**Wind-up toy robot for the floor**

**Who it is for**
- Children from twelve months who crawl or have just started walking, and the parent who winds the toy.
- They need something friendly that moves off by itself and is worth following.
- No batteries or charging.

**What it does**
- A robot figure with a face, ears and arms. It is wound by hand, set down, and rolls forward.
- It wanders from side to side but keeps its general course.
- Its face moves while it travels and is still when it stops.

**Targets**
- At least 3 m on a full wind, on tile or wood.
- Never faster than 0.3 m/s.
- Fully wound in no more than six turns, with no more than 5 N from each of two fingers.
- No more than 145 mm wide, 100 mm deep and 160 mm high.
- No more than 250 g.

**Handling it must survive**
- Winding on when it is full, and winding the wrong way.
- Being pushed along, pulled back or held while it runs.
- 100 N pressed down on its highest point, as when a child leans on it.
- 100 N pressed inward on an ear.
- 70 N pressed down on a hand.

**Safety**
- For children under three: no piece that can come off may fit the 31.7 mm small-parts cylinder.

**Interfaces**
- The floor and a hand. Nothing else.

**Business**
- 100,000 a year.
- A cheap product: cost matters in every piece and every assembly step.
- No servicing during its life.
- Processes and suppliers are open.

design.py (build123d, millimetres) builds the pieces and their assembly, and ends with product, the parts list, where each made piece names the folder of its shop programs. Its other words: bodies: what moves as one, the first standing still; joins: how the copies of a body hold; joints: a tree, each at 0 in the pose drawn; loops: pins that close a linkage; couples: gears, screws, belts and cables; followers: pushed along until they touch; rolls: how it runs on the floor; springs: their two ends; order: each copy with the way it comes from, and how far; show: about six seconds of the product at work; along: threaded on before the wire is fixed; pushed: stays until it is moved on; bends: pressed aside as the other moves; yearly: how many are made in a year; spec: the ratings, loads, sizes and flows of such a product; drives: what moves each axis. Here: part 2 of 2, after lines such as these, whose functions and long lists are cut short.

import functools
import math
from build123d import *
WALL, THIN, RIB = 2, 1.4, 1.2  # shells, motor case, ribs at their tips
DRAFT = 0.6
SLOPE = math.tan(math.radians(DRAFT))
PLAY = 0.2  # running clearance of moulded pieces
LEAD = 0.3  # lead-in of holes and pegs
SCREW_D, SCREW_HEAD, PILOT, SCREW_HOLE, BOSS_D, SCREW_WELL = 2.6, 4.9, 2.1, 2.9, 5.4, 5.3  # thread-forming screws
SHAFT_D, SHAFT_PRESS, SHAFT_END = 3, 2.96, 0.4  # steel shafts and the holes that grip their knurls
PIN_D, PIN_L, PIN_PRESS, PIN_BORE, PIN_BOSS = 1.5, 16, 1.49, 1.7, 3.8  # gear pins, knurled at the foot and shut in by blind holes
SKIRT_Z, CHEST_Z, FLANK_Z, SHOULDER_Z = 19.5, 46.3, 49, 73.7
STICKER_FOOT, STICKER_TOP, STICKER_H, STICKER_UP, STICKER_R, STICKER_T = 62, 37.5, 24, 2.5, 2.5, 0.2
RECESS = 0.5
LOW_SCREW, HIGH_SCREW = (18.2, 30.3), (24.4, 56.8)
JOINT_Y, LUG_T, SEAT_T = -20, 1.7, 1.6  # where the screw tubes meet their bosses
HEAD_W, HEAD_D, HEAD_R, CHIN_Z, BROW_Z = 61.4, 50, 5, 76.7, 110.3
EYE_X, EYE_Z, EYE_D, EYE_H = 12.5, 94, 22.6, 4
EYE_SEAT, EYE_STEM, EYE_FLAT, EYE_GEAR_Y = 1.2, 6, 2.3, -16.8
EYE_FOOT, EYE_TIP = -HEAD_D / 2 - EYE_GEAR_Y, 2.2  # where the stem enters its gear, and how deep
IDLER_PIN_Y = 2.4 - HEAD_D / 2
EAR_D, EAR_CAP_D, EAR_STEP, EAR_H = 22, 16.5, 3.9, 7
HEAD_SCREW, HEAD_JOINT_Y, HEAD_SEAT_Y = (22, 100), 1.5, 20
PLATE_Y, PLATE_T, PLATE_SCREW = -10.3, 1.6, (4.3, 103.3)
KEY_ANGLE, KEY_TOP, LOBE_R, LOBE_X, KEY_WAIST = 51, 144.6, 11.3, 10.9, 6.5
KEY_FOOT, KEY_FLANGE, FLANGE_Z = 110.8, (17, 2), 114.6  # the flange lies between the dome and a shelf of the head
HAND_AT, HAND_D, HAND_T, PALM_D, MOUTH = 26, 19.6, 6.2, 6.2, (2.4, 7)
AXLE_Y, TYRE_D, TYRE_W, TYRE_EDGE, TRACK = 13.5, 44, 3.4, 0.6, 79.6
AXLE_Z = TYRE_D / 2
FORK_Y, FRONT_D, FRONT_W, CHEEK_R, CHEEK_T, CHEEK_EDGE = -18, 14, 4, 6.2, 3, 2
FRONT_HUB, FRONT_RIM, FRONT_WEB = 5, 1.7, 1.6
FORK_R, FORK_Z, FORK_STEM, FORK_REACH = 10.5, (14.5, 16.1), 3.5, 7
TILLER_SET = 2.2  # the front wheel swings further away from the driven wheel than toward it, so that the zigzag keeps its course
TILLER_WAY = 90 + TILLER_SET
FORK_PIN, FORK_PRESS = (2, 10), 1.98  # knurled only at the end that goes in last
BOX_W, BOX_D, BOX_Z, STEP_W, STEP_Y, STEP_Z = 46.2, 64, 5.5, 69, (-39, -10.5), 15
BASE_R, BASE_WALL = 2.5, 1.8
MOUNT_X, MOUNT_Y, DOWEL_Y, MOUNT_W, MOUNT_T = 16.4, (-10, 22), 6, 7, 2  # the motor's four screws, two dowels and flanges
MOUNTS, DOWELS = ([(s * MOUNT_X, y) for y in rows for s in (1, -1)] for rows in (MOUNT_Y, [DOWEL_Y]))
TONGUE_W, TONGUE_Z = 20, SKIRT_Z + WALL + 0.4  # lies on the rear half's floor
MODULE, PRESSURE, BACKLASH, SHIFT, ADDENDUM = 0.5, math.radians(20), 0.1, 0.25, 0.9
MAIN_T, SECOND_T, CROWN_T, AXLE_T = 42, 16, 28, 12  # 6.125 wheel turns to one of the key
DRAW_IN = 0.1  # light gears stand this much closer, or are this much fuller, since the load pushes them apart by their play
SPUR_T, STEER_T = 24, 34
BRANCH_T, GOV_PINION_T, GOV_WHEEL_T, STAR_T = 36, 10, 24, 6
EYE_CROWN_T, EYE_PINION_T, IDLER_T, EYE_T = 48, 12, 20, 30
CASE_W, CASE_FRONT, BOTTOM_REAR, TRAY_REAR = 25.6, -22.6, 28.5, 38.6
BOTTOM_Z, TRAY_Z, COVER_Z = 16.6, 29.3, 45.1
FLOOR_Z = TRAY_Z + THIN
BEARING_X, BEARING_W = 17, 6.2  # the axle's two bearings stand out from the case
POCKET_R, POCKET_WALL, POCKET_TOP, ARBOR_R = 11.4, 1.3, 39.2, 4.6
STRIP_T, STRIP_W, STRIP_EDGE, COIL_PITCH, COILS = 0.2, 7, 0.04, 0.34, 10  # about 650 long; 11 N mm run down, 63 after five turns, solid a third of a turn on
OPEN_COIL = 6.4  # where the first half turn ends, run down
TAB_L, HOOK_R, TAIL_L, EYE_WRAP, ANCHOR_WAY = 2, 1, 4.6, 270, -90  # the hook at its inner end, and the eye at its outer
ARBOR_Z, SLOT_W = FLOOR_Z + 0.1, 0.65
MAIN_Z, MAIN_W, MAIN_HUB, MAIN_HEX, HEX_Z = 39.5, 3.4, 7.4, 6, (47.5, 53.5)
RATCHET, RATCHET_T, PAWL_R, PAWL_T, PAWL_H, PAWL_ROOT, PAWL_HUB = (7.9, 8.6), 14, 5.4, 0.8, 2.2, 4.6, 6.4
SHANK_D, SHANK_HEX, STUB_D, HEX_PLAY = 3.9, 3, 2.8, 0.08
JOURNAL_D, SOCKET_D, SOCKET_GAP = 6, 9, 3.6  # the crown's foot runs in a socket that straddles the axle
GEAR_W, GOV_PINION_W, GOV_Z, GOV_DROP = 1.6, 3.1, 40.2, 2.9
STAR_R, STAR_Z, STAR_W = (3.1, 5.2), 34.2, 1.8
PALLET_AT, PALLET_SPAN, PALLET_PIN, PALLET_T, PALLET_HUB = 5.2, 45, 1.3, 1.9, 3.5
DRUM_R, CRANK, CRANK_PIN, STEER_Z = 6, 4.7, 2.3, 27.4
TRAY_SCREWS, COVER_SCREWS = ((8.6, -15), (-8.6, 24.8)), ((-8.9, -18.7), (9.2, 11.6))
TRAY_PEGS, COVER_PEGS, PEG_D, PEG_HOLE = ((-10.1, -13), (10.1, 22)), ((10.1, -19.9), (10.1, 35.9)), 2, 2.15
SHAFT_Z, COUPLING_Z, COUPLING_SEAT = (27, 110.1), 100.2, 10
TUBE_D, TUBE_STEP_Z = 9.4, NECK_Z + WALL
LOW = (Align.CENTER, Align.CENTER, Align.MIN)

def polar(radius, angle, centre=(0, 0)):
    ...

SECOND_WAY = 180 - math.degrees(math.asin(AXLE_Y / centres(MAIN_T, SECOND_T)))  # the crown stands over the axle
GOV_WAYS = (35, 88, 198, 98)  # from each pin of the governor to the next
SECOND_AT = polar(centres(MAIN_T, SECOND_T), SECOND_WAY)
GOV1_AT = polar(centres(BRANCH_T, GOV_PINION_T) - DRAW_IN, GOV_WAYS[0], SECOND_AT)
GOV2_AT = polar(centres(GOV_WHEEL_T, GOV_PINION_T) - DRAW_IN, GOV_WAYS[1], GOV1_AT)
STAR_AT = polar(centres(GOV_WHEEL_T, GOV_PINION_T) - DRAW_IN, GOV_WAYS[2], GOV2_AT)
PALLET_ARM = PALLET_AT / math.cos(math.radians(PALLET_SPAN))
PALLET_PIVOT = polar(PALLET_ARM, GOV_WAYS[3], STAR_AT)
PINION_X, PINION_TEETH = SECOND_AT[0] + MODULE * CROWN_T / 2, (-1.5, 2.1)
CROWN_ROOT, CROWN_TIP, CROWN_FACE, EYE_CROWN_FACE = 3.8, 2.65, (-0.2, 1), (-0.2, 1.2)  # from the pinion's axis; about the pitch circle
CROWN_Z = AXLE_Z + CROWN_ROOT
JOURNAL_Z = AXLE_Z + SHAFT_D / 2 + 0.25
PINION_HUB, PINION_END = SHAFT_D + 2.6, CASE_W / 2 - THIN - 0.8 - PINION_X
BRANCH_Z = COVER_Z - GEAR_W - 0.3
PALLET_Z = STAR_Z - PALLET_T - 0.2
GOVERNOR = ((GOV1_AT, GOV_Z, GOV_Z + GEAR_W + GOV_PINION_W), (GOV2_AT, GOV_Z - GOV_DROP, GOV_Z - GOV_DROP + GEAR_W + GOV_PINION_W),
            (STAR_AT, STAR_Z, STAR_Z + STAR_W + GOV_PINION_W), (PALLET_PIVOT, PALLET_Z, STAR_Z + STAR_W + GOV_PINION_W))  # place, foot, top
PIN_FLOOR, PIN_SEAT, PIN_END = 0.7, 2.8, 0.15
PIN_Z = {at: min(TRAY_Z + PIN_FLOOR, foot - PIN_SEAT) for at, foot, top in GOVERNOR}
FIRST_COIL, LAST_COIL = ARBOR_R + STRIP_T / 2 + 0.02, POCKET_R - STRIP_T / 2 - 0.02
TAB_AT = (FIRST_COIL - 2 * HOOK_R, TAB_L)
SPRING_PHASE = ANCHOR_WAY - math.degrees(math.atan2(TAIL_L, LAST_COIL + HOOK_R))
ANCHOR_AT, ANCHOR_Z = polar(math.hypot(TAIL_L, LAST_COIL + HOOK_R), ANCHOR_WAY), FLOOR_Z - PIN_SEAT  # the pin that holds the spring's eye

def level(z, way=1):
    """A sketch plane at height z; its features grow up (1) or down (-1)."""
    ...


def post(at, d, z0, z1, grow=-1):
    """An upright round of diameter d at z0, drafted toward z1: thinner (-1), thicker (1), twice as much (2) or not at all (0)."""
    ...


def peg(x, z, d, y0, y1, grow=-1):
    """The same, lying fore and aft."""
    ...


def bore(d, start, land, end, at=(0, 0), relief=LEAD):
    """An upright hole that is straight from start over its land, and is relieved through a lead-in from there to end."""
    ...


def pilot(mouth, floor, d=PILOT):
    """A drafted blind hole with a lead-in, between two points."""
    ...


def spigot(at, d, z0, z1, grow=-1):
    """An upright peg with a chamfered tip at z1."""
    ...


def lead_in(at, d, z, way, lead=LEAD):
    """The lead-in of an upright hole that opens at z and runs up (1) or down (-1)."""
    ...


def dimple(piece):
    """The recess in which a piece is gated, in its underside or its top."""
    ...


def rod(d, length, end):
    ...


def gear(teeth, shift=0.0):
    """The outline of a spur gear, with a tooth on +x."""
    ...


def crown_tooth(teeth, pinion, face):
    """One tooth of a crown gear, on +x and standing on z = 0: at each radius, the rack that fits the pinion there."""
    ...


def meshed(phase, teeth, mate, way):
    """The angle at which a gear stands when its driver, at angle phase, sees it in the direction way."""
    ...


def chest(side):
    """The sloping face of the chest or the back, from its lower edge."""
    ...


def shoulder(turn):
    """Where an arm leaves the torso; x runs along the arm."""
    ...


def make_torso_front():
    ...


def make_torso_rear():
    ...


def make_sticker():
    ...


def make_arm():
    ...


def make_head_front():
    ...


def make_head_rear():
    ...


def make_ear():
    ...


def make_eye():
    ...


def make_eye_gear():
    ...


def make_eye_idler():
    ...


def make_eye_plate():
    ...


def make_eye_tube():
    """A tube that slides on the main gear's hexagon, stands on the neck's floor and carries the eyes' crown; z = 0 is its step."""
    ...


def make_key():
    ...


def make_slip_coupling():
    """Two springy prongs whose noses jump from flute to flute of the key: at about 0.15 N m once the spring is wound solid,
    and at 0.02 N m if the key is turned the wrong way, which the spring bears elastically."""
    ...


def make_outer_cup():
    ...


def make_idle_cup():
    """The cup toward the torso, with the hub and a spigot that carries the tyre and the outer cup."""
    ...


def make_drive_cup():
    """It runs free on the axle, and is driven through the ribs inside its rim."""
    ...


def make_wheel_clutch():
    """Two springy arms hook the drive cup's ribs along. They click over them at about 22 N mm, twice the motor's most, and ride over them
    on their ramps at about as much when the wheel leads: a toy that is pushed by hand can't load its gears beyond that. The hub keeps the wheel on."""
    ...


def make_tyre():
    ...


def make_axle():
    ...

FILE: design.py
def make_front_wheel():
    with BuildPart() as wheel:
        add([post((0, 0), FRONT_D, 0, s * FRONT_W / 2) for s in (-1, 1)])
        fillet([f.outer_wire().edge() for f in wheel.faces().filter_by(Axis.Z)], 0.8)
        for s in (-1, 1):
            add(post((0, 0), FRONT_D - 2 * FRONT_RIM, s * FRONT_W / 2, s * FRONT_WEB / 2), mode=Mode.SUBTRACT)
            add(post((0, 0), FRONT_HUB, 0, s * (FRONT_W / 2 + 0.2)))
        Hole((FORK_PIN[0] + PLAY) / 2)
    return wheel.part


def make_wheel_pin():
    return rod(*FORK_PIN, LEAD)


def fork_core():
    return Pos(0, 0, FRONT_D / 2) * Rot(0, 90, 0) * post((0, 0), FORK_PRESS, -FORK_PIN[1] / 2 - 1, FORK_PIN[1] / 2 + 1, 0)


def make_fork():
    gap, (z0, z1) = FRONT_W / 2 + 0.3, FORK_Z
    with BuildPart() as fork:
        with BuildSketch(Plane.YZ):
            with Locations((0, FRONT_D / 2)):
                Circle(CHEEK_R)
            Polygon((-CHEEK_R, FRONT_D / 2), (CHEEK_R, FRONT_D / 2), (CHEEK_R + 0.15, z0), (-CHEEK_R - 0.15, z0), align=None)
        extrude(amount=FORK_R, both=True)
        with BuildSketch(level(z0, -1)):
            with GridLocations(2 * gap + CHEEK_T + 0.2, 0, 2, 1):
                Rectangle(CHEEK_T + 0.2, 2 * FORK_R)
        extrude(amount=z0, taper=DRAFT, mode=Mode.INTERSECT)
        flanks = fork.faces().sort_by(Axis.X)
        fillet([e for f in (flanks[0], flanks[-1]) for e in f.edges() if e.center().Z < z0 - 1], CHEEK_EDGE)
        with BuildSketch(level(z0)):  # the disc, and the tiller with the crank's slot
            Circle(FORK_R)
            with Locations(polar(-FORK_Y - 3, TILLER_WAY)):
                SlotCenterToCenter(2 * CRANK + 6.6, CRANK_PIN + 4, rotation=TILLER_WAY)
            with Locations(polar(-FORK_Y, TILLER_WAY)):
                SlotCenterToCenter(2 * CRANK + 0.6, CRANK_PIN + PLAY, rotation=TILLER_WAY, mode=Mode.SUBTRACT)
        extrude(amount=z1 - z0)
        add(post((0, 0), FORK_STEM + 2.5, z1, BOTTOM_Z - 0.05))
        add(spigot((0, 0), FORK_STEM, z1, BOTTOM_Z + FORK_REACH))
        add(fork_core(), mode=Mode.SUBTRACT)
    return fork.part


def base_form(inset):
    with BuildPart() as form:
        for width, (y0, y1), z, corner in ((BOX_W, (-BOX_D / 2, BOX_D / 2), BOX_Z, 3.5), (STEP_W, STEP_Y, STEP_Z, 5)):
            with BuildPart():
                with BuildSketch(level(SKIRT_Z, -1)):
                    with Locations((0, -(y0 + y1) / 2)):
                        RectangleRounded(width - 2 * inset, y1 - y0 - 2 * inset, corner - inset)
                tray = extrude(amount=SKIRT_Z - z - inset, taper=DRAFT)
                fillet(tray.edges().group_by(Axis.Z)[0], BASE_R - inset)
    return form.part


def fork_well():
    return post((0, FORK_Y), 2 * FORK_R - 3, BOX_Z, FORK_Z[0] - PLAY)


def base_cores():
    return [peg(s * LOW_SCREW[0], LOW_SCREW[1], SCREW_HOLE, JOINT_Y - 2, JOINT_Y + 2, 0) for s in (-1, 1)]


def make_base():
    x, z = LOW_SCREW
    floor = BOX_Z + BASE_WALL - 0.5
    with BuildPart() as base:
        add(base_form(0))
        add(base_form(BASE_WALL), mode=Mode.SUBTRACT)
        add(post((0, FORK_Y), 2 * FORK_R, floor, FORK_Z[0] - PLAY))  # collar that keeps the fork in
        add(fork_well(), mode=Mode.SUBTRACT)
        with BuildSketch(level(floor)):  # lugs for the lower shell screws
            with Locations(*[(s * x, JOINT_Y) for s in (-1, 1)]):
                Rectangle(7.8, LUG_T + 2 * SLOPE * (z - 3.5 - floor))
        extrude(amount=z + 3.7 - floor, taper=DRAFT)
        add(base_cores(), mode=Mode.SUBTRACT)
        with BuildSketch(level(STEP_Z + BASE_WALL / 2)):  # a wall that stands in the torso's floor and shuts the seam
            with Locations((0, (RIB - BOX_D) / 2 + PLAY)):
                Rectangle(BOX_W - 4 * BASE_WALL, RIB)
        extrude(amount=TONGUE_Z - STEP_Z - BASE_WALL / 2, taper=DRAFT)
        with BuildSketch(Plane.YZ):
            y = BOX_D / 2
            Polygon((y - BASE_WALL, SKIRT_Z), (y, SKIRT_Z), (y, TONGUE_Z), (y + 4, TONGUE_Z), (y + 4, TONGUE_Z + 1.6), (y - BASE_WALL + 0.1, TONGUE_Z + 1.6), align=None)
        extrude(amount=TONGUE_W / 2, both=True)
        add([post(at, BOSS_D, BOTTOM_Z, floor, 1) for at in MOUNTS])
        add([pilot((*at, BOTTOM_Z), (*at, floor + 0.5)) for at in MOUNTS], mode=Mode.SUBTRACT)
        add([post(at, PEG_D + 1.2, BOTTOM_Z, floor, 1) for at in DOWELS])
        add([spigot(at, PEG_D, BOTTOM_Z, BOTTOM_Z + MOUNT_T + 1) for at in DOWELS])
    return base.part


# ---------------------------------------------------------------- spring motor
def case_outline(rear, inset=0.0):
    with BuildSketch() as outline:
        with Locations((0, (CASE_FRONT + rear) / 2)):
            RectangleRounded(CASE_W - 2 * inset, rear - CASE_FRONT - 2 * inset, 2.4 - inset)
    return outline.sketch


def case_tray(rear, z0, z1):
    """A floor, and a wall that thins toward its top."""
    with BuildPart() as tray:
        extrude(Pos(0, 0, z0) * case_outline(rear, -SLOPE * (z1 - z0)), amount=z1 - z0, taper=DRAFT)
        extrude(Pos(0, 0, z1) * case_outline(rear, THIN), amount=z0 + THIN - z1, taper=DRAFT, mode=Mode.SUBTRACT)
    return tray.part


def notch(at, angle, length, width, z0, z1):
    """A drafted window, open at the top, where a gear stands through a wall."""
    with BuildPart() as window:
        with BuildSketch(level(z1)):
            with Locations(at):
                Rectangle(length, width, rotation=angle)
        extrude(amount=z0 - z1, taper=DRAFT)
    return window.part


def axle_core():
    return Pos(0, AXLE_Y, AXLE_Z) * Rot(0, 90, 0) * post((0, 0), SHAFT_D + PLAY, -BEARING_X - 1, BEARING_X + 1, 0)


def fork_socket():
    return post((0, FORK_Y), FORK_STEM + PLAY, BOTTOM_Z, BOTTOM_Z + FORK_REACH).fuse(lead_in((0, FORK_Y), FORK_STEM + PLAY, BOTTOM_Z, 1))


def make_motor_bottom():
    floor, socket_top = BOTTOM_Z + THIN, CROWN_Z - 0.1
    with BuildPart() as bearing:
        with BuildSketch(level(BOTTOM_Z)):
            with Locations((CASE_W / 2 - THIN / 2, 0)):
                Rectangle(BEARING_X - CASE_W / 2 + THIN / 2, BEARING_W, align=(Align.MIN, Align.CENTER))
        extrude(amount=AXLE_Z + BEARING_W / 2 - BOTTOM_Z, taper=DRAFT)
        fillet(bearing.edges().filter_by(Axis.X).group_by(Axis.Z)[-1], 2.5)
    with BuildPart() as socket:  # the crown's lower bearing
        add(post(SECOND_AT, SOCKET_D, socket_top, floor, 1))
        add(notch(SECOND_AT, 0, 2 * SOCKET_D, SOCKET_GAP, floor, socket_top), mode=Mode.SUBTRACT)
        add([post(SECOND_AT, JOURNAL_D + PLAY, socket_top, JOURNAL_Z - PLAY, 0), lead_in(SECOND_AT, JOURNAL_D + PLAY, socket_top, -1)], mode=Mode.SUBTRACT)
    with BuildPart() as cradle:  # the pinion's hub lies in it until the axle comes
        with BuildSketch(level(floor)):
            with Locations((PINION_X + PINION_TEETH[1] + 1, AXLE_Y)):
                Rectangle(4, PINION_HUB + 2.2, align=(Align.MIN, Align.CENTER))
        extrude(amount=AXLE_Z - 1.2 - floor, taper=DRAFT)
        add(crosswise(0, 1) * post((0, 0), PINION_HUB + 0.6, 0, CASE_W, 0), mode=Mode.SUBTRACT)
    with BuildPart() as case:
        add(case_tray(BOTTOM_REAR, BOTTOM_Z, TRAY_Z))
        with BuildSketch(level(BOTTOM_Z)):
            with Locations((0, sum(MOUNT_Y) / 2)):
                RectangleRounded(2 * MOUNT_X + MOUNT_W, MOUNT_Y[1] - MOUNT_Y[0] + MOUNT_W, MOUNT_W / 2)
                Rectangle(CASE_W - THIN, BOTTOM_REAR - CASE_FRONT, mode=Mode.SUBTRACT)
            for d, places in ((SCREW_HOLE, MOUNTS), (PEG_HOLE, DOWELS)):
                with Locations(*places):
                    Circle(d / 2, mode=Mode.SUBTRACT)
        extrude(amount=MOUNT_T)
        with Locations((0, AXLE_Y)):
            with PolarLocations(0, 2):
                add(bearing.part)
        add([socket.part, cradle.part])
        add(post((0, 0), 2 * DRUM_R + 3.3, floor, STEER_Z - 0.1))  # the steering gear's sleeve
        add(post((0, FORK_Y), FORK_STEM + 3.4, floor, BOTTOM_Z + FORK_REACH))
        add([post(at, BOSS_D + 0.4, floor, TRAY_Z) for at in TRAY_SCREWS])
        add([post(at, PEG_D + 1.2, floor, TRAY_Z) for at in TRAY_PEGS])
        add([spigot(at, PEG_D, TRAY_Z, FLOOR_Z) for at in TRAY_PEGS])
        add([post((0, 0), 2 * DRUM_R + PLAY, BOTTOM_Z, TRAY_Z, 1), lead_in((0, 0), 2 * DRUM_R + 2 * PLAY, STEER_Z - 0.1, -1)], mode=Mode.SUBTRACT)
        add(fork_socket(), mode=Mode.SUBTRACT)
        add([pilot((*at, TRAY_Z), (*at, floor)) for at in TRAY_SCREWS], mode=Mode.SUBTRACT)
        for at, angle, width in (((1 - CASE_W / 2, AXLE_Y), 0, 12), (polar(DRUM_R + 1, SECOND_WAY), SECOND_WAY, 8)):  # room for the crown
            add(notch(at, angle, 4.4, width, AXLE_Z + CROWN_TIP - 0.25, TRAY_Z), mode=Mode.SUBTRACT)
        add(axle_core(), mode=Mode.SUBTRACT)
    return case.part


def shank_hole():
    """The crown's shank passes clear through it."""
    return pilot((*SECOND_AT, TRAY_Z), (*SECOND_AT, MAIN_Z), SHANK_D + 2 * PLAY)


def make_motor_tray():
    with BuildPart() as tray:
        add(case_tray(TRAY_REAR, TRAY_Z, COVER_Z))
        add(post((0, 0), 2 * (POCKET_R + POCKET_WALL), FLOOR_Z, POCKET_TOP))
        add(post(SECOND_AT, SHANK_D + 3, FLOOR_Z, MAIN_Z - 0.1))
        add([post(at, BOSS_D + 0.3, FLOOR_Z, COVER_Z) for at in COVER_SCREWS])
        add([post(at, PEG_D + 1.2, FLOOR_Z, COVER_Z) for at in COVER_PEGS])
        add([spigot(at, PEG_D, COVER_Z, COVER_Z + THIN) for at in COVER_PEGS])
        add([post(at, PIN_BOSS, FLOOR_Z, foot - 0.1) for at, foot, top in GOVERNOR])
        add([post(at, PIN_BOSS, TRAY_Z, z - RIB) for at, z in ((PALLET_PIVOT, PIN_Z[PALLET_PIVOT]), (ANCHOR_AT, ANCHOR_Z))])
        add(post((PINION_X + 0.9, AXLE_Y), 2.2, TRAY_Z, CROWN_Z + RIB + 0.1))  # backs the crown's rim over the pinion
        add(post((0, 0), 2 * POCKET_R, FLOOR_Z, MAIN_Z, 1), mode=Mode.SUBTRACT)
        add(notch(polar(POCKET_R + 0.5, ANCHOR_WAY - 6), ANCHOR_WAY - 6, 4, 6.2, FLOOR_Z, MAIN_Z), mode=Mode.SUBTRACT)  # the spring's tail goes out to its pin
        add([post(ANCHOR_AT, PIN_PRESS, ANCHOR_Z, FLOOR_Z, 0), lead_in(ANCHOR_AT, PIN_PRESS, FLOOR_Z, -1)], mode=Mode.SUBTRACT)
        add(notch((-CASE_W / 2, AXLE_Y), 0, 5, 15.5, BRANCH_Z - 0.4, COVER_Z), mode=Mode.SUBTRACT)
        add(shank_hole(), mode=Mode.SUBTRACT)
        add([pilot((*at, COVER_Z), (*at, FLOOR_Z)) for at in COVER_SCREWS], mode=Mode.SUBTRACT)
        for d, places in ((SHAFT_D + PLAY, [(0, 0)]), (SCREW_HOLE, TRAY_SCREWS), (PEG_HOLE, TRAY_PEGS)):
            add([post(at, d, TRAY_Z, FLOOR_Z, 0) for at in places], mode=Mode.SUBTRACT)
        for at, foot, top in GOVERNOR:
            add(bore(PIN_PRESS, PIN_Z[at], min(foot - 0.1 - LEAD - PIN_Z[at], 4), foot + 1, at, 0.1), mode=Mode.SUBTRACT)
    return tray.part


def make_motor_cover():
    with BuildPart() as cover:
        with BuildSketch(level(COVER_Z)):
            add(case_outline(TRAY_REAR))
            with Locations(SECOND_AT):
                Circle(MODULE * BRANCH_T / 2 + 1)
        extrude(amount=THIN)
        add(post((0, 0), MAIN_HUB + 2.3, COVER_Z, MAIN_Z + MAIN_W + PLAY))
        add([post(at, PIN_BOSS, COVER_Z, top + PLAY) for at, foot, top in GOVERNOR[1:]])
        add(post(ANCHOR_AT, PIN_BOSS - PLAY, COVER_Z, POCKET_TOP + PLAY))
        add([pilot((*ANCHOR_AT, POCKET_TOP + PLAY), (*ANCHOR_AT, ANCHOR_Z + PIN_L + 0.1), PIN_BORE), lead_in(SECOND_AT, STUB_D + PLAY, COVER_Z, 1)], mode=Mode.SUBTRACT)
        holes = ((MAIN_HUB + PLAY, [(0, 0)]), (STUB_D + PLAY, [SECOND_AT]), (SCREW_HOLE, COVER_SCREWS), (PEG_HOLE, COVER_PEGS))
        add([post(at, d, COVER_Z + THIN, FLOOR_Z, 1) for d, places in holes for at in places], mode=Mode.SUBTRACT)
        for at, foot, top in GOVERNOR:
            end = PIN_Z[at] + PIN_L + 0.1
            if end > COVER_Z + THIN - 1:
                add(post(at, PIN_BOSS, COVER_Z + THIN, end + RIB))
            add(pilot((*at, top + PLAY), (*at, end), PIN_BORE), mode=Mode.SUBTRACT)
    return cover.part


def make_key_shaft():
    return rod(SHAFT_D, SHAFT_Z[1] - SHAFT_Z[0], SHAFT_END)


def claw_section(ease):
    """The arbor's hub, less ease all round: a snail that rises by one strip, and a J-shaped slot that holds the spring's hook against pull and push."""
    r, hook, nose = ARBOR_R - ease, FIRST_COIL - HOOK_R, ARBOR_R + HOOK_R - FIRST_COIL - ease
    back, land, end = nose + SLOT_W + 2 * ease, ARBOR_R - 0.25 - ease, TAB_L + PLAY + ease
    lip = [(land, -math.sqrt((r + STRIP_T) ** 2 - land ** 2)), (land, -math.sqrt(back ** 2 - (land - hook) ** 2))]
    with BuildSketch() as section:
        with BuildLine():
            ThreePointArc((r, 0), (0, r + STRIP_T / 4), (-r - STRIP_T / 2, 0))
            ThreePointArc((-r - STRIP_T / 2, 0), (0, -r - 0.75 * STRIP_T), lip[0])
            Line(*lip)
            ThreePointArc(lip[1], (hook, -back), (hook - back, 0))
            Polyline((hook - back, 0), (hook - back, end), (hook - nose, end), (hook - nose, 0))
            ThreePointArc((hook - nose, 0), (hook, -nose), (r, 0))
        make_face()
    return section.sketch


def make_arbor():
    """The spring's hub; its flange shuts the pocket. The hook slides in from the open end, on the bench."""
    top = POCKET_TOP - ARBOR_Z
    ease = SLOPE * (top - 1)
    with BuildPart() as arbor:
        loft([Pos(0, 0, z) * claw_section(e) for z, e in ((0, ease + PLAY), (LEAD, ease), (top - 1, 0))], ruled=True)
        add(post((0, 0), 2 * (POCKET_R - 0.1), top - 1, top))
        Hole(SHAFT_PRESS / 2)
        add([lead_in((0, 0), SHAFT_PRESS, top, -1), dimple("arbor")], mode=Mode.SUBTRACT)
    return arbor.part


def spring_coils():
    """The radius of each half turn of the strip, anticlockwise and outward."""
    radii = [FIRST_COIL, OPEN_COIL, *(LAST_COIL - k * COIL_PITCH / 2 for k in range(2 * COILS, -1, -1))]
    return [(a + b) / 2 for a, b in zip(radii, radii[1:])]


def spring_line():
    """The strip's middle line: tab, hook, coils, tail and eye."""
    with BuildLine() as line:
        edge = Line(TAB_AT, (TAB_AT[0], 0))
        for radius in (HOOK_R, *spring_coils()):
            edge = JernArc(edge @ 1, edge % 1, radius, 180)
        edge = PolarLine(edge @ 1, TAIL_L, direction=edge % 1)
        JernArc(edge @ 1, edge % 1, HOOK_R, -EYE_WRAP)
    return line.wire()


def make_mainspring():
    """Round-edged strip, which slides on the plastic without shaving it; drawn as it lies when the toy has stopped."""
    with BuildPart() as spring:
        with BuildSketch(Plane(origin=(*TAB_AT, STRIP_W / 2), x_dir=(1, 0, 0), z_dir=(0, -1, 0))):
            RectangleRounded(STRIP_T, STRIP_W, STRIP_EDGE)
        sweep(path=spring_line())
    return spring.part


def make_pawl():
    """Two long straight arms on round roots; they push the main gear anticlockwise, end on, and ride over its teeth while the key is wound."""
    inner, outer, reach, hub = PAWL_R - PAWL_T / 2, PAWL_R + PAWL_T / 2, RATCHET[1] - 0.15, PAWL_HUB / 2
    lean, root, heel = math.acos(outer / reach), (inner - hub) / 2, -PAWL_ROOT - RIB
    with BuildSketch() as arm:
        tip = [(y * math.tan(lean), -y) for y in (outer, inner)]
        Polygon((heel, -outer), *tip, (0, -inner), (0, hub - 0.5), (heel, RIB - hub), align=None)
        fillet(arm.vertices().sort_by_distance((heel, -outer))[0], root + PAWL_T)
        with Locations((0, -hub - root)):
            SlotOverall(2 * PAWL_ROOT, 2 * root, mode=Mode.SUBTRACT)
    with BuildPart() as pawl:
        with BuildSketch():
            Circle(hub)
            with PolarLocations(0, 2, start_angle=89.5 - math.degrees(lean)):
                add(arm.sketch)
        extrude(amount=PAWL_H)
        add(post((0, 0), PAWL_HUB - 0.6, -PLAY, PAWL_H + PLAY, 0))
        Hole(SHAFT_PRESS / 2)
        add([lead_in((0, 0), SHAFT_PRESS, PAWL_H + PLAY, -1), dimple("pawl")], mode=Mode.SUBTRACT)
    return pawl.part


def make_main_gear():
    with BuildPart() as wheel:
        extrude(gear(MAIN_T, -SHIFT), amount=MAIN_W)
        with BuildSketch():
            Polygon(*[polar(r, 360 * k / RATCHET_T) for k in range(RATCHET_T) for r in RATCHET[::-1]], align=None)
        extrude(amount=PAWL_H + PLAY, mode=Mode.SUBTRACT)
        add(post((0, 0), MAIN_HUB, MAIN_W, HEX_Z[0] - MAIN_Z))
        with BuildSketch(level(HEX_Z[0] - MAIN_Z)):
            RegularPolygon(MAIN_HEX / 2, 6, major_radius=False)
        extrude(amount=HEX_Z[1] - HEX_Z[0])
        add(bore(SHAFT_D + PLAY, PAWL_H, 7, HEX_Z[1] - MAIN_Z), mode=Mode.SUBTRACT)
    return wheel.part

def make_second_gear():
    """The main gear's pinion and the governor's wheel; it is put on the crown's hexagon from above, in view."""
    branch = BRANCH_Z - MAIN_Z
    with BuildPart() as second:
        extrude(gear(SECOND_T, SHIFT), amount=branch)
        extrude(Pos(0, 0, branch) * gear(BRANCH_T, -SHIFT), amount=GEAR_W)
        with BuildSketch():
            RegularPolygon((SHANK_HEX + HEX_PLAY) / 2, 6, major_radius=False)
        extrude(amount=branch + GEAR_W, mode=Mode.SUBTRACT)
        add([lead_in((0, 0), SHANK_HEX, 0, 1, 0.6), dimple("second gear")], mode=Mode.SUBTRACT)
    return second.part


def make_crown():
    """Crown teeth for the axle and spur teeth for the steering, on a spindle that runs in the motor's bottom and its cover."""
    top, foot, seat, neck = (z - CROWN_Z for z in (TRAY_Z - 0.1, JOURNAL_Z, MAIN_Z, BRANCH_Z + GEAR_W))
    with BuildPart() as hexagon:
        with BuildSketch(level(seat)):
            RegularPolygon(SHANK_HEX / 2, 6, major_radius=False)
        extrude(amount=neck - seat)
        add(spigot((0, 0), SHANK_HEX + 0.5, seat, neck, 0), mode=Mode.INTERSECT)
    with BuildPart() as crown:
        add(post((0, 0), MODULE * CROWN_T + 2 * CROWN_FACE[1] + 0.2, 0, RIB))
        extrude(gear(SPUR_T, DRAW_IN / MODULE), amount=top - PLAY)
        add([post((0, 0), JOURNAL_D, 0, top, 0), spigot((0, 0), JOURNAL_D, 0, foot, 0)])
        with PolarLocations(0, CROWN_T):
            add(Rot(180, 0, 0) * crown_tooth(CROWN_T, AXLE_T, CROWN_FACE))
        add([post((0, 0), SHANK_D, top, seat), hexagon.part, spigot((0, 0), STUB_D, neck, COVER_Z + THIN + LEAD - CROWN_Z, 0)])
        add(post((0, 0), JOURNAL_D - 2.6, foot, top - 1.6), mode=Mode.SUBTRACT)
    return crown.part


def make_axle_pinion():
    """The axle enters at its teeth; its hub bears on the case's bearing while the knurl is pressed in."""
    with BuildPart() as pinion:
        extrude(Pos(0, 0, PINION_TEETH[0]) * gear(AXLE_T, SHIFT), amount=PINION_TEETH[1] - PINION_TEETH[0])
        add(post((0, 0), PINION_HUB, PINION_TEETH[1], PINION_END, -2))
        add([*bore(SHAFT_PRESS, PINION_TEETH[0], 7.5, PINION_END, relief=0.15), lead_in((0, 0), SHAFT_PRESS, PINION_TEETH[0], 1)], mode=Mode.SUBTRACT)
    return pinion.part


def make_steering_gear():
    """A gear on a drum that runs in the case; the crank pin reaches down into the fork's tiller."""
    foot = BOTTOM_Z - STEER_Z
    with BuildPart() as steering:
        extrude(gear(STEER_T), amount=GEAR_W)
        add(post((0, 0), 2 * DRUM_R, foot, 0, 1))
        add(post((0, 0), 2 * DRUM_R - 2.6, foot, 0), mode=Mode.SUBTRACT)
        crank = post((CRANK, 0), CRANK_PIN, FORK_Z[0] - 0.5 - STEER_Z, 0, 1)
        add(crank.chamfer(0.5, None, crank.faces().sort_by(Axis.Z)[0].edges()))
        Hole((SHAFT_D + 2 * PLAY) / 2)
        add(dimple("steering gear"), mode=Mode.SUBTRACT)
    return steering.part


def make_gear_pin():
    return rod(PIN_D, PIN_L, PIN_END)


def make_governor_gear():
    with BuildPart() as compound:
        extrude(gear(GOV_WHEEL_T, -SHIFT), amount=GEAR_W)
        extrude(gear(GOV_PINION_T, SHIFT), amount=GEAR_W + GOV_PINION_W)
        add(dimple("governor gear"), mode=Mode.SUBTRACT)
        Hole(PIN_BORE / 2)
    return compound.part


def make_star_wheel():
    step = 360 / STAR_T
    with BuildPart() as star:
        with BuildSketch():
            Polygon(*[polar(r, k * step + a) for k in range(STAR_T) for r, a in ((STAR_R[1], -2), (STAR_R[1], 2), (STAR_R[0], step / 2))], align=None)
        extrude(amount=STAR_W)
        extrude(gear(GOV_PINION_T, SHIFT), amount=STAR_W + GOV_PINION_W)
        add(dimple("star wheel"), mode=Mode.SUBTRACT)
        Hole(PIN_BORE / 2)
    return star.part


def make_pallet():
    """A zinc weight that rocks about 90 times a second. The star lies toward -y, and pushes its two pins aside in turn."""
    pins = [polar(PALLET_AT, 90 + s * PALLET_SPAN, (0, -PALLET_ARM)) for s in (-1, 1)]
    with BuildPart() as pallet:
        with BuildSketch() as plate:
            Polygon((-4.8, -4.7), (4.8, -4.7), (5.2, 2.1), (-5.2, 2.1), align=None)
            fillet(plate.vertices(), 1)
        extrude(amount=PALLET_T)
        add([post(at, PALLET_PIN, PALLET_T, STAR_Z + STAR_W - PALLET_Z, 0) for at in pins])
        add(post((0, 0), PALLET_HUB, PALLET_T, GOVERNOR[-1][2] - PALLET_Z))
        Hole(PIN_BORE / 2)
    return pallet.part


# ---------------------------------------------------------------- bought pieces
def make_screw(length):
    with BuildPart() as screw:
        Cylinder(SCREW_HEAD / 2, 2.1, align=LOW)
        fillet(screw.edges().group_by(Axis.Z)[-1], 0.9)
        with BuildSketch(level(2.1, -1)):
            Rectangle(2.9, 0.7)
            Rectangle(0.7, 2.9)
        extrude(amount=1.3, mode=Mode.SUBTRACT)
        add(post((0, 0), SCREW_D, 0, 2 - length, 0))
        with Locations((0, 0, -length)):
            Cone(0.25, SCREW_D / 2, 2, align=LOW)
    return screw.part


# Angles at which the gears stand in mesh, from a tooth of the steering gear on the centre line
STEER_PHASE = 90
CRANK_PHASE = STEER_PHASE + 360 / STEER_T  # one tooth on, where the front wheel stands straight
SECOND_PHASE = meshed(STEER_PHASE, STEER_T, SPUR_T, SECOND_WAY)
MAIN_PHASE = meshed(SECOND_PHASE, SECOND_T, MAIN_T, SECOND_WAY + 180)
GOV1_PHASE = meshed(SECOND_PHASE, BRANCH_T, GOV_PINION_T, GOV_WAYS[0])
GOV2_PHASE = meshed(GOV1_PHASE, GOV_WHEEL_T, GOV_PINION_T, GOV_WAYS[1])
STAR_PHASE = meshed(GOV2_PHASE, GOV_WHEEL_T, GOV_PINION_T, GOV_WAYS[2]) + 2 * 360 / GOV_PINION_T  # two teeth on, where the pallet stands straight
AXLE_PHASE = 180 + 180 / AXLE_T - SECOND_PHASE * CROWN_T / AXLE_T
IDLER_PHASE = 90 + 180 / EYE_PINION_T - (MAIN_PHASE + 90) * EYE_CROWN_T / EYE_PINION_T
EYE_PHASES = {1: meshed(IDLER_PHASE, IDLER_T, EYE_T, 0), -1: meshed(IDLER_PHASE, IDLER_T, EYE_T, 180)}


def upright(at, z, angle=0.0):
    return Pos(*at, z) * Rot(0, 0, angle)


def rearward(x, y, z, angle=0.0):
    """Places a piece with its z toward the robot's back."""
    return Pos(x, y, z) * Rot(-90, 0, 0) * Rot(0, 0, angle)


def crosswise(x, way, y=AXLE_Y, z=AXLE_Z):
    return Pos(x, y, z) * Rot(0, way * 90, 0)


if __name__ == "__main__":
    arm, ear, eye, eye_gear, tyre, outer_cup = make_arm(), make_ear(), make_eye(), make_eye_gear(), make_tyre(), make_outer_cup()
    governor_gear, gear_pin = make_governor_gear(), make_gear_pin()
    screw, torso_screw, head_screw = make_screw(8), make_screw(10), make_screw(25)
    assembly = Compound(children=[
        Location() * make_torso_front(),  # Torso front-1
        Location() * make_torso_rear(),  # Torso rear-1
        Location() * make_base(),  # Base-1
        Location() * make_head_front(),  # Head front-1
        Location() * make_head_rear(),  # Head rear-1
        chest(-1).location * Pos(0, STICKER_UP, -RECESS) * make_sticker(),  # Sticker-1
        *[shoulder(turn) * arm for turn in (0, 180)],  # Arm
        *[crosswise(s * HEAD_W / 2, s, 0, EYE_Z) * ear for s in (1, -1)],  # Ear
        *[rearward(s * EYE_X, -HEAD_D / 2, EYE_Z, EYE_PHASES[s]) * Rot(180, 0, 0) * eye for s in (1, -1)],  # Eye
        *[rearward(s * EYE_X, EYE_GEAR_Y, EYE_Z, EYE_PHASES[s]) * eye_gear for s in (1, -1)],  # Eye gear
        rearward(0, EYE_GEAR_Y, EYE_Z, IDLER_PHASE) * make_eye_idler(),  # Eye idler-1
        rearward(0, PLATE_Y, EYE_Z, 180) * make_eye_plate(),  # Eye plate-1
        upright((0, 0), TUBE_STEP_Z, MAIN_PHASE) * make_eye_tube(),  # Eye tube-1
        upright((0, 0), KEY_FOOT, KEY_ANGLE) * make_key(),  # Key-1
        upright((0, 0), COUPLING_Z, KEY_ANGLE) * make_slip_coupling(),  # Slip coupling-1
        upright((0, 0), SHAFT_Z[0]) * make_key_shaft(),  # Key shaft-1
        upright((0, 0), ARBOR_Z, SPRING_PHASE) * make_arbor(),  # Arbor-1
        upright((0, 0), FLOOR_Z + PLAY, SPRING_PHASE) * make_mainspring(),  # Mainspring-1
        upright((0, 0), POCKET_TOP + PLAY, MAIN_PHASE) * make_pawl(),  # Pawl-1
        Location() * make_motor_bottom(),  # Motor bottom-1
        Location() * make_motor_tray(),  # Motor tray-1
        Location() * make_motor_cover(),  # Motor cover-1
        upright((0, 0), MAIN_Z, MAIN_PHASE) * make_main_gear(),  # Main gear-1
        upright(SECOND_AT, MAIN_Z, SECOND_PHASE) * make_second_gear(),  # Second gear-1
        upright(SECOND_AT, CROWN_Z, SECOND_PHASE) * make_crown(),  # Crown-1
        upright((0, 0), STEER_Z, CRANK_PHASE) * make_steering_gear(),  # Steering gear-1
        upright(GOV1_AT, GOV_Z, GOV1_PHASE) * governor_gear,  # Governor gear-1
        upright(GOV2_AT, GOV_Z - GOV_DROP, GOV2_PHASE) * governor_gear,  # Governor gear-2
        upright(STAR_AT, STAR_Z, STAR_PHASE) * make_star_wheel(),  # Star wheel-1
        upright(PALLET_PIVOT, PALLET_Z, GOV_WAYS[3] - 90) * make_pallet(),  # Pallet-1
        *[upright(at, z) * gear_pin for at, z in PIN_Z.items()],  # Gear pin
        rearward(0, IDLER_PIN_Y, EYE_Z) * gear_pin,  # Gear pin-5
        upright(ANCHOR_AT, ANCHOR_Z) * gear_pin,  # Gear pin-6
        crosswise(PINION_X, 1) * Rot(0, 0, AXLE_PHASE) * make_axle_pinion(),  # Axle pinion-1
        crosswise(-TRACK / 2 - PLAY, 1) * make_axle(),  # Axle-1
        crosswise(TRACK / 2 + PLAY, 1) * make_wheel_clutch(),  # Wheel clutch-1
        crosswise(TRACK / 2, -1) * make_drive_cup(),  # Drive cup-1
        crosswise(-TRACK / 2, 1) * make_idle_cup(),  # Idle cup-1
        *[crosswise(s * TRACK / 2, s) * tyre for s in (1, -1)],  # Tyre
        *[crosswise(s * TRACK / 2, s) * outer_cup for s in (1, -1)],  # Outer cup
        Pos(0, FORK_Y) * make_fork(),  # Fork-1
        crosswise(0, 1, FORK_Y, FRONT_D / 2) * make_front_wheel(),  # Front wheel-1
        crosswise(-FORK_PIN[1] / 2, 1, FORK_Y, FRONT_D / 2) * make_wheel_pin(),  # Wheel pin-1
        *[rearward(s * x, JOINT_Y + LUG_T / 2 + SEAT_T, z) * torso_screw for x, z in (LOW_SCREW, HIGH_SCREW) for s in (1, -1)],  # Torso screw
        *[rearward(s * HEAD_SCREW[0], HEAD_SEAT_Y, HEAD_SCREW[1]) * head_screw for s in (1, -1)],  # Head screw
        *[upright(at, FLOOR_Z) * screw for at in TRAY_SCREWS],  # Screw
        *[upright(at, COVER_Z + THIN) * screw for at in COVER_SCREWS],  # Screw
        *[upright(at, BOTTOM_Z + MOUNT_T) * screw for at in MOUNTS],  # Screw
        *[rearward(s * EYE_X, EYE_GEAR_Y + EYE_TIP + RIB, EYE_Z) * screw for s in (1, -1)],  # Screw
        *[rearward(s * PLATE_SCREW[0], PLATE_Y + PLATE_T, PLATE_SCREW[1]) * screw for s in (1, -1)],  # Screw
    ])


def made(material, finish, *names, **more):
    return {name: {"folder": name.lower().replace(" ", "_"), "material": material, "finish": finish, **more} for name in names}


def hinge(name, on, moves, at, axis, **more):
    return {"name": name, "type": "hinge", "on": on, "moves": moves, "at": list(at), "axis": axis, **more}


def geared(follows, drive, ratio, *between):
    return {"follows": follows, "drive": drive, "ratio": ratio, "between": list(between)}


def put(way, travel, *copies):
    return {"put": list(copies), "from": way, "travel": travel}


RED, YELLOW, BLUE, GREEN, WHITE, GREY = (f"{colour} plastic" for colour in ("#e8201a", "#f8bc08", "#1e96d2", "#a2c830", "#f4f2f6", "#c8c8c4"))
ACETAL = "acetal (POM)"
UP, DOWN, LEFT, RIGHT, FRONT, BACK = [0, 0, 1], [0, 0, -1], [-1, 0, 0], [1, 0, 0], [0, -1, 0], [0, 1, 0]
SPRING_ENDS = [list((upright((0, 0), FLOOR_Z + PLAY + STRIP_W / 2, SPRING_PHASE) * Pos(p)).position) for p in (spring_line() @ 1, TAB_AT)]

product = {
    "name": "Wind-up toy robot",
    "yearly": 100000,
    "pieces": {
        **made("ABS", RED, "Torso front", "Torso rear", "Head front", "Head rear", "Base", "Fork"),
        **made("ABS", GREEN, "Outer cup", "Drive cup", "Idle cup", "Front wheel"),
        **made("ABS", BLUE, "Ear", "Arm"),
        **made("ABS", YELLOW, "Key"),
        **made("ABS", WHITE, "Eye"),
        **made("ABS", GREY, "Motor bottom", "Motor tray", "Motor cover", "Eye plate"),
        **made(ACETAL, WHITE, "Arbor", "Main gear", "Second gear", "Crown", "Axle pinion", "Steering gear", "Governor gear", "Star wheel"),
        **made(ACETAL, WHITE, "Slip coupling", "Wheel clutch", "Eye tube", "Eye idler", "Eye gear"),
        **made(ACETAL, WHITE, "Pawl", flexible=True),
        **made("zinc", "zinc", "Pallet"),
        **made("TPE", BLUE, "Tyre"),
        **made("PET", "#f2ac1c plastic", "Sticker"),
        **made("spring steel", "steel", "Mainspring", flexible=True),
        **made("cold-heading steel C10C", "nickel steel", "Key shaft", "Axle", "Wheel pin", "Gear pin"),
        "Screw": {"bought": "TAPPING 2.6x8"},
        "Torso screw": {"bought": "TAPPING 2.6x10"},
        "Head screw": {"bought": "TAPPING 2.6x25"},
    },
    "bodies": {
        "frame": ["Base-1"],
        "main gear": ["Main gear-1", "Eye tube-1"],
        "key": ["Key shaft-1", "Arbor-1", "Pawl-1", "Slip coupling-1", "Key-1"],
        "second gear": ["Second gear-1", "Crown-1"],
        "axle": ["Axle-1", "Axle pinion-1", "Wheel clutch-1", "Drive cup-1", "Tyre-1", "Outer cup-1"],
        "idle wheel": ["Idle cup-1", "Tyre-2", "Outer cup-2"],
        "governor 1": ["Governor gear-1"],
        "governor 2": ["Governor gear-2"],
        "star": ["Star wheel-1"],
        "pallet": ["Pallet-1"],
        "steering gear": ["Steering gear-1"],
        "fork": ["Fork-1", "Wheel pin-1"],
        "front wheel": ["Front wheel-1"],
        "eye idler": ["Eye idler-1"],
        "left eye": ["Eye-1", "Eye gear-1", "Screw-9"],
        "right eye": ["Eye-2", "Eye gear-2", "Screw-10"],
    },
    "joins": [
        *[[part, "Key shaft-1", "press"] for part in ("Arbor-1", "Pawl-1", "Slip coupling-1")],
        *[[part, "Axle-1", "press"] for part in ("Axle pinion-1", "Wheel clutch-1")],
        *[[f"Gear pin-{k}", "Motor tray-1", "press"] for k in (1, 2, 3, 4, 6)],
        ["Gear pin-5", "Head front-1", "press"],
        ["Wheel pin-1", "Fork-1", "press"],
        ["Outer cup-1", "Drive cup-1", "glue"],
        ["Outer cup-2", "Idle cup-1", "glue"],
        ["Sticker-1", "Torso front-1", "glue"],
    ],
    "joints": [
        # The ratchet lets each of these two turn one way only, and after five turns of wind the spring is solid and the key slips
        hinge("run", "frame", "main gear", (0, 0, COVER_Z), UP),
        hinge("wind", "main gear", "key", (0, 0, COVER_Z), DOWN),
        hinge("second gear", "frame", "second gear", (*SECOND_AT, FLOOR_Z), UP),
        hinge("axle", "frame", "axle", (0, AXLE_Y, AXLE_Z), RIGHT),
        # The idle wheel runs on the axle, not in the frame
        hinge("idle wheel", "frame", "idle wheel", (-TRACK / 2 + 6, AXLE_Y, AXLE_Z), RIGHT),
        hinge("governor 1", "frame", "governor 1", (*GOV1_AT, GOV_Z + 1), UP),
        hinge("governor 2", "frame", "governor 2", (*GOV2_AT, GOV_Z - 1), UP),
        hinge("star", "frame", "star", (*STAR_AT, STAR_Z + 1), UP),
        hinge("pallet", "frame", "pallet", (*PALLET_PIVOT, STAR_Z), UP, range=[-14, 14]),  # until a pin meets the star's root
        hinge("steering gear", "frame", "steering gear", (0, 0, AXLE_Z), UP),
        hinge("steering", "frame", "fork", (0, FORK_Y, BOTTOM_Z + 3), UP, range=[s * 15.2 - TILLER_SET for s in (-1, 1)]),  # as far as the crank swings it
        hinge("front wheel", "fork", "front wheel", (0, FORK_Y, FRONT_D / 2), RIGHT),
        hinge("eye idler", "frame", "eye idler", (0, EYE_GEAR_Y + 3, EYE_Z), BACK),
        hinge("left eye", "frame", "left eye", (EYE_X, EYE_GEAR_Y - 2, EYE_Z), BACK),
        hinge("right eye", "frame", "right eye", (-EYE_X, EYE_GEAR_Y - 2, EYE_Z), BACK),
    ],
    "couples": [
        geared("second gear", "run", -MAIN_T / SECOND_T, "Second gear-1", "Main gear-1"),
        geared("axle", "second gear", -CROWN_T / AXLE_T, "Axle pinion-1", "Crown-1"),
        geared("steering gear", "second gear", -SPUR_T / STEER_T, "Steering gear-1", "Crown-1"),
        geared("governor 1", "second gear", -BRANCH_T / GOV_PINION_T, "Governor gear-1", "Second gear-1"),
        geared("governor 2", "governor 1", -GOV_WHEEL_T / GOV_PINION_T, "Governor gear-2", "Governor gear-1"),
        geared("star", "governor 2", -GOV_WHEEL_T / GOV_PINION_T, "Star wheel-1", "Governor gear-2"),
        geared("eye idler", "run", -EYE_CROWN_T / EYE_PINION_T, "Eye idler-1", "Eye tube-1"),
        geared("left eye", "eye idler", -IDLER_T / EYE_T, "Eye gear-1", "Eye idler-1"),
        geared("right eye", "eye idler", -IDLER_T / EYE_T, "Eye gear-2", "Eye idler-1"),
    ],
    # No controller or electrics: the mainspring drives every axis, rated when half wound and peak when fully wound
    "drives": [{"joint": "run", "by": ["Motor tray-1", "Main gear-1"], "rated": 0.038, "peak": 0.063, "speed": 100}],
    "loops": [{"type": "slot", "between": ["fork", "steering gear"], "at": [*polar(CRANK, CRANK_PHASE), sum(FORK_Z) / 2], "axis": UP, "along": [*polar(1, TILLER_WAY), 0]}],
    "followers": [{"joint": "pallet", "between": ["Pallet-1", "Star wheel-1"], "pushed": True}],
    "bends": [["Pawl-1", "Main gear-1"]],
    "springs": [{"copy": "Mainspring-1", "from": ["frame", SPRING_ENDS[0]], "to": ["key", SPRING_ENDS[1]]}],
    "rolls": {"along": FRONT, "wheels": [["axle", "Tyre-1"], ["idle wheel", "Tyre-2"], ["front wheel", "Front wheel-1"]], "driven_by": "axle"},
    "order": [
        {"put": ["Motor bottom-1"]},
        put(UP, 15, "Axle pinion-1"),
        {"group": "idle axle", "steps": [{"put": ["Idle cup-1"]}, put(LEFT, 90, "Axle-1")]},
        put(LEFT, 70, "@idle axle"),
        put(UP, 10, "Crown-1"),
        put(UP, 20, "Steering gear-1"),
        put(UP, 25, "Motor tray-1"),
        put(UP, 25, "Screw-1", "Screw-2"),
        put(UP, 20, *[f"Gear pin-{k}" for k in (1, 2, 3, 4, 6)]),
        {"group": "shaft", "steps": [{"put": ["Key shaft-1"]}, put(DOWN, 20, "Pawl-1"), put(DOWN, 15, "Arbor-1"), put(DOWN, 15, "Mainspring-1")]},
        put(UP, 25, "@shaft"),  # the hooked spring is wound small in a sleeve, and pushed from there into its pocket, its eye over the pin
        put(UP, 80, "Main gear-1"),
        put(UP, 20, "Pallet-1"),
        put(UP, 20, "Star wheel-1"),
        put(UP, 15, "Governor gear-2"),
        put(UP, 15, "Governor gear-1"),
        put(UP, 15, "Second gear-1"),
        put(UP, 80, "Motor cover-1"),
        put(UP, 12, "Screw-3", "Screw-4"),
        put(UP, 70, "Eye tube-1"),
        put(UP, 12, "Slip coupling-1"),  # pressed on while an anvil can still reach the shaft's foot through the steering drum
        {"group": "fork", "steps": [{"put": ["Fork-1"]}, put(DOWN, 20, "Front wheel-1"), put(RIGHT, 15, "Wheel pin-1")]},
        put(DOWN, 15, "@fork"),  # the motor lies on its back: the stem enters first, then the slot is swung over the crank pin, in view
        put(DOWN, 40, "Base-1"),
        put(UP, 35, *[f"Screw-{k}" for k in (5, 6, 7, 8)]),
        put(RIGHT, 25, "Drive cup-1"),
        put(RIGHT, 12, "Wheel clutch-1"),  # pressed flush with the axle's tip, against an anvil on its head
        put(RIGHT, 10, "Tyre-1"), put(LEFT, 10, "Tyre-2"),
        put(RIGHT, 10, "Outer cup-1"), put(LEFT, 10, "Outer cup-2"),
        put(UP, 20, "Key-1"),
        {"group": "face", "steps": [
            {"put": ["Head front-1"]},
            put(FRONT, 15, "Eye-1", "Eye-2"),
            put(BACK, 25, "Eye gear-1", "Eye gear-2"),
            put(BACK, 25, "Screw-9", "Screw-10"),
            put(BACK, 30, "Gear pin-5"),
            put(BACK, 25, "Eye idler-1"),
            put(BACK, 20, "Eye plate-1"),
            put(BACK, 20, "Screw-11", "Screw-12"),
        ]},
        put(FRONT, 30, "@face"),
        put(BACK, 20, "Ear-1", "Ear-2"),
        put(BACK, 25, "Head rear-1"),
        put(BACK, 35, "Head screw-1", "Head screw-2"),
        put(FRONT, 60, "Torso front-1"),
        put(BACK, 25, "Arm-1", "Arm-2"),
        put(BACK, 65, "Torso rear-1"),
        put(BACK, 75, *[f"Torso screw-{k}" for k in (1, 2, 3, 4)]),
        put(FRONT, 10, "Sticker-1"),
    ],
    "show": [
        {"move": {"wind": 1800}, "seconds": 3},
        {"move": {"run": 360}, "seconds": 3.6, "steady": True},
    ],
    "spec": {
        "size": [130, 86, 145],
        "grams": 205,
        "loads": [
            *[{"joint": joint, "newton_metres": 0.18} for joint in ("wind", "run")],  # the key's coupling slips at this, at the most
            {"on": "Key-1", "newtons": 100, "way": DOWN, "at": [0, 0, KEY_TOP - LOBE_R]},  # a child leans on it
            {"on": "Arm-1", "newtons": 70, "way": DOWN, "at": list((shoulder(0) * Pos(HAND_AT, 0, 0)).position)},
            {"on": "Ear-1", "newtons": 100, "way": LEFT, "at": [HEAD_W / 2 + EAR_H, 0, EYE_Z]},
        ],
    },
}
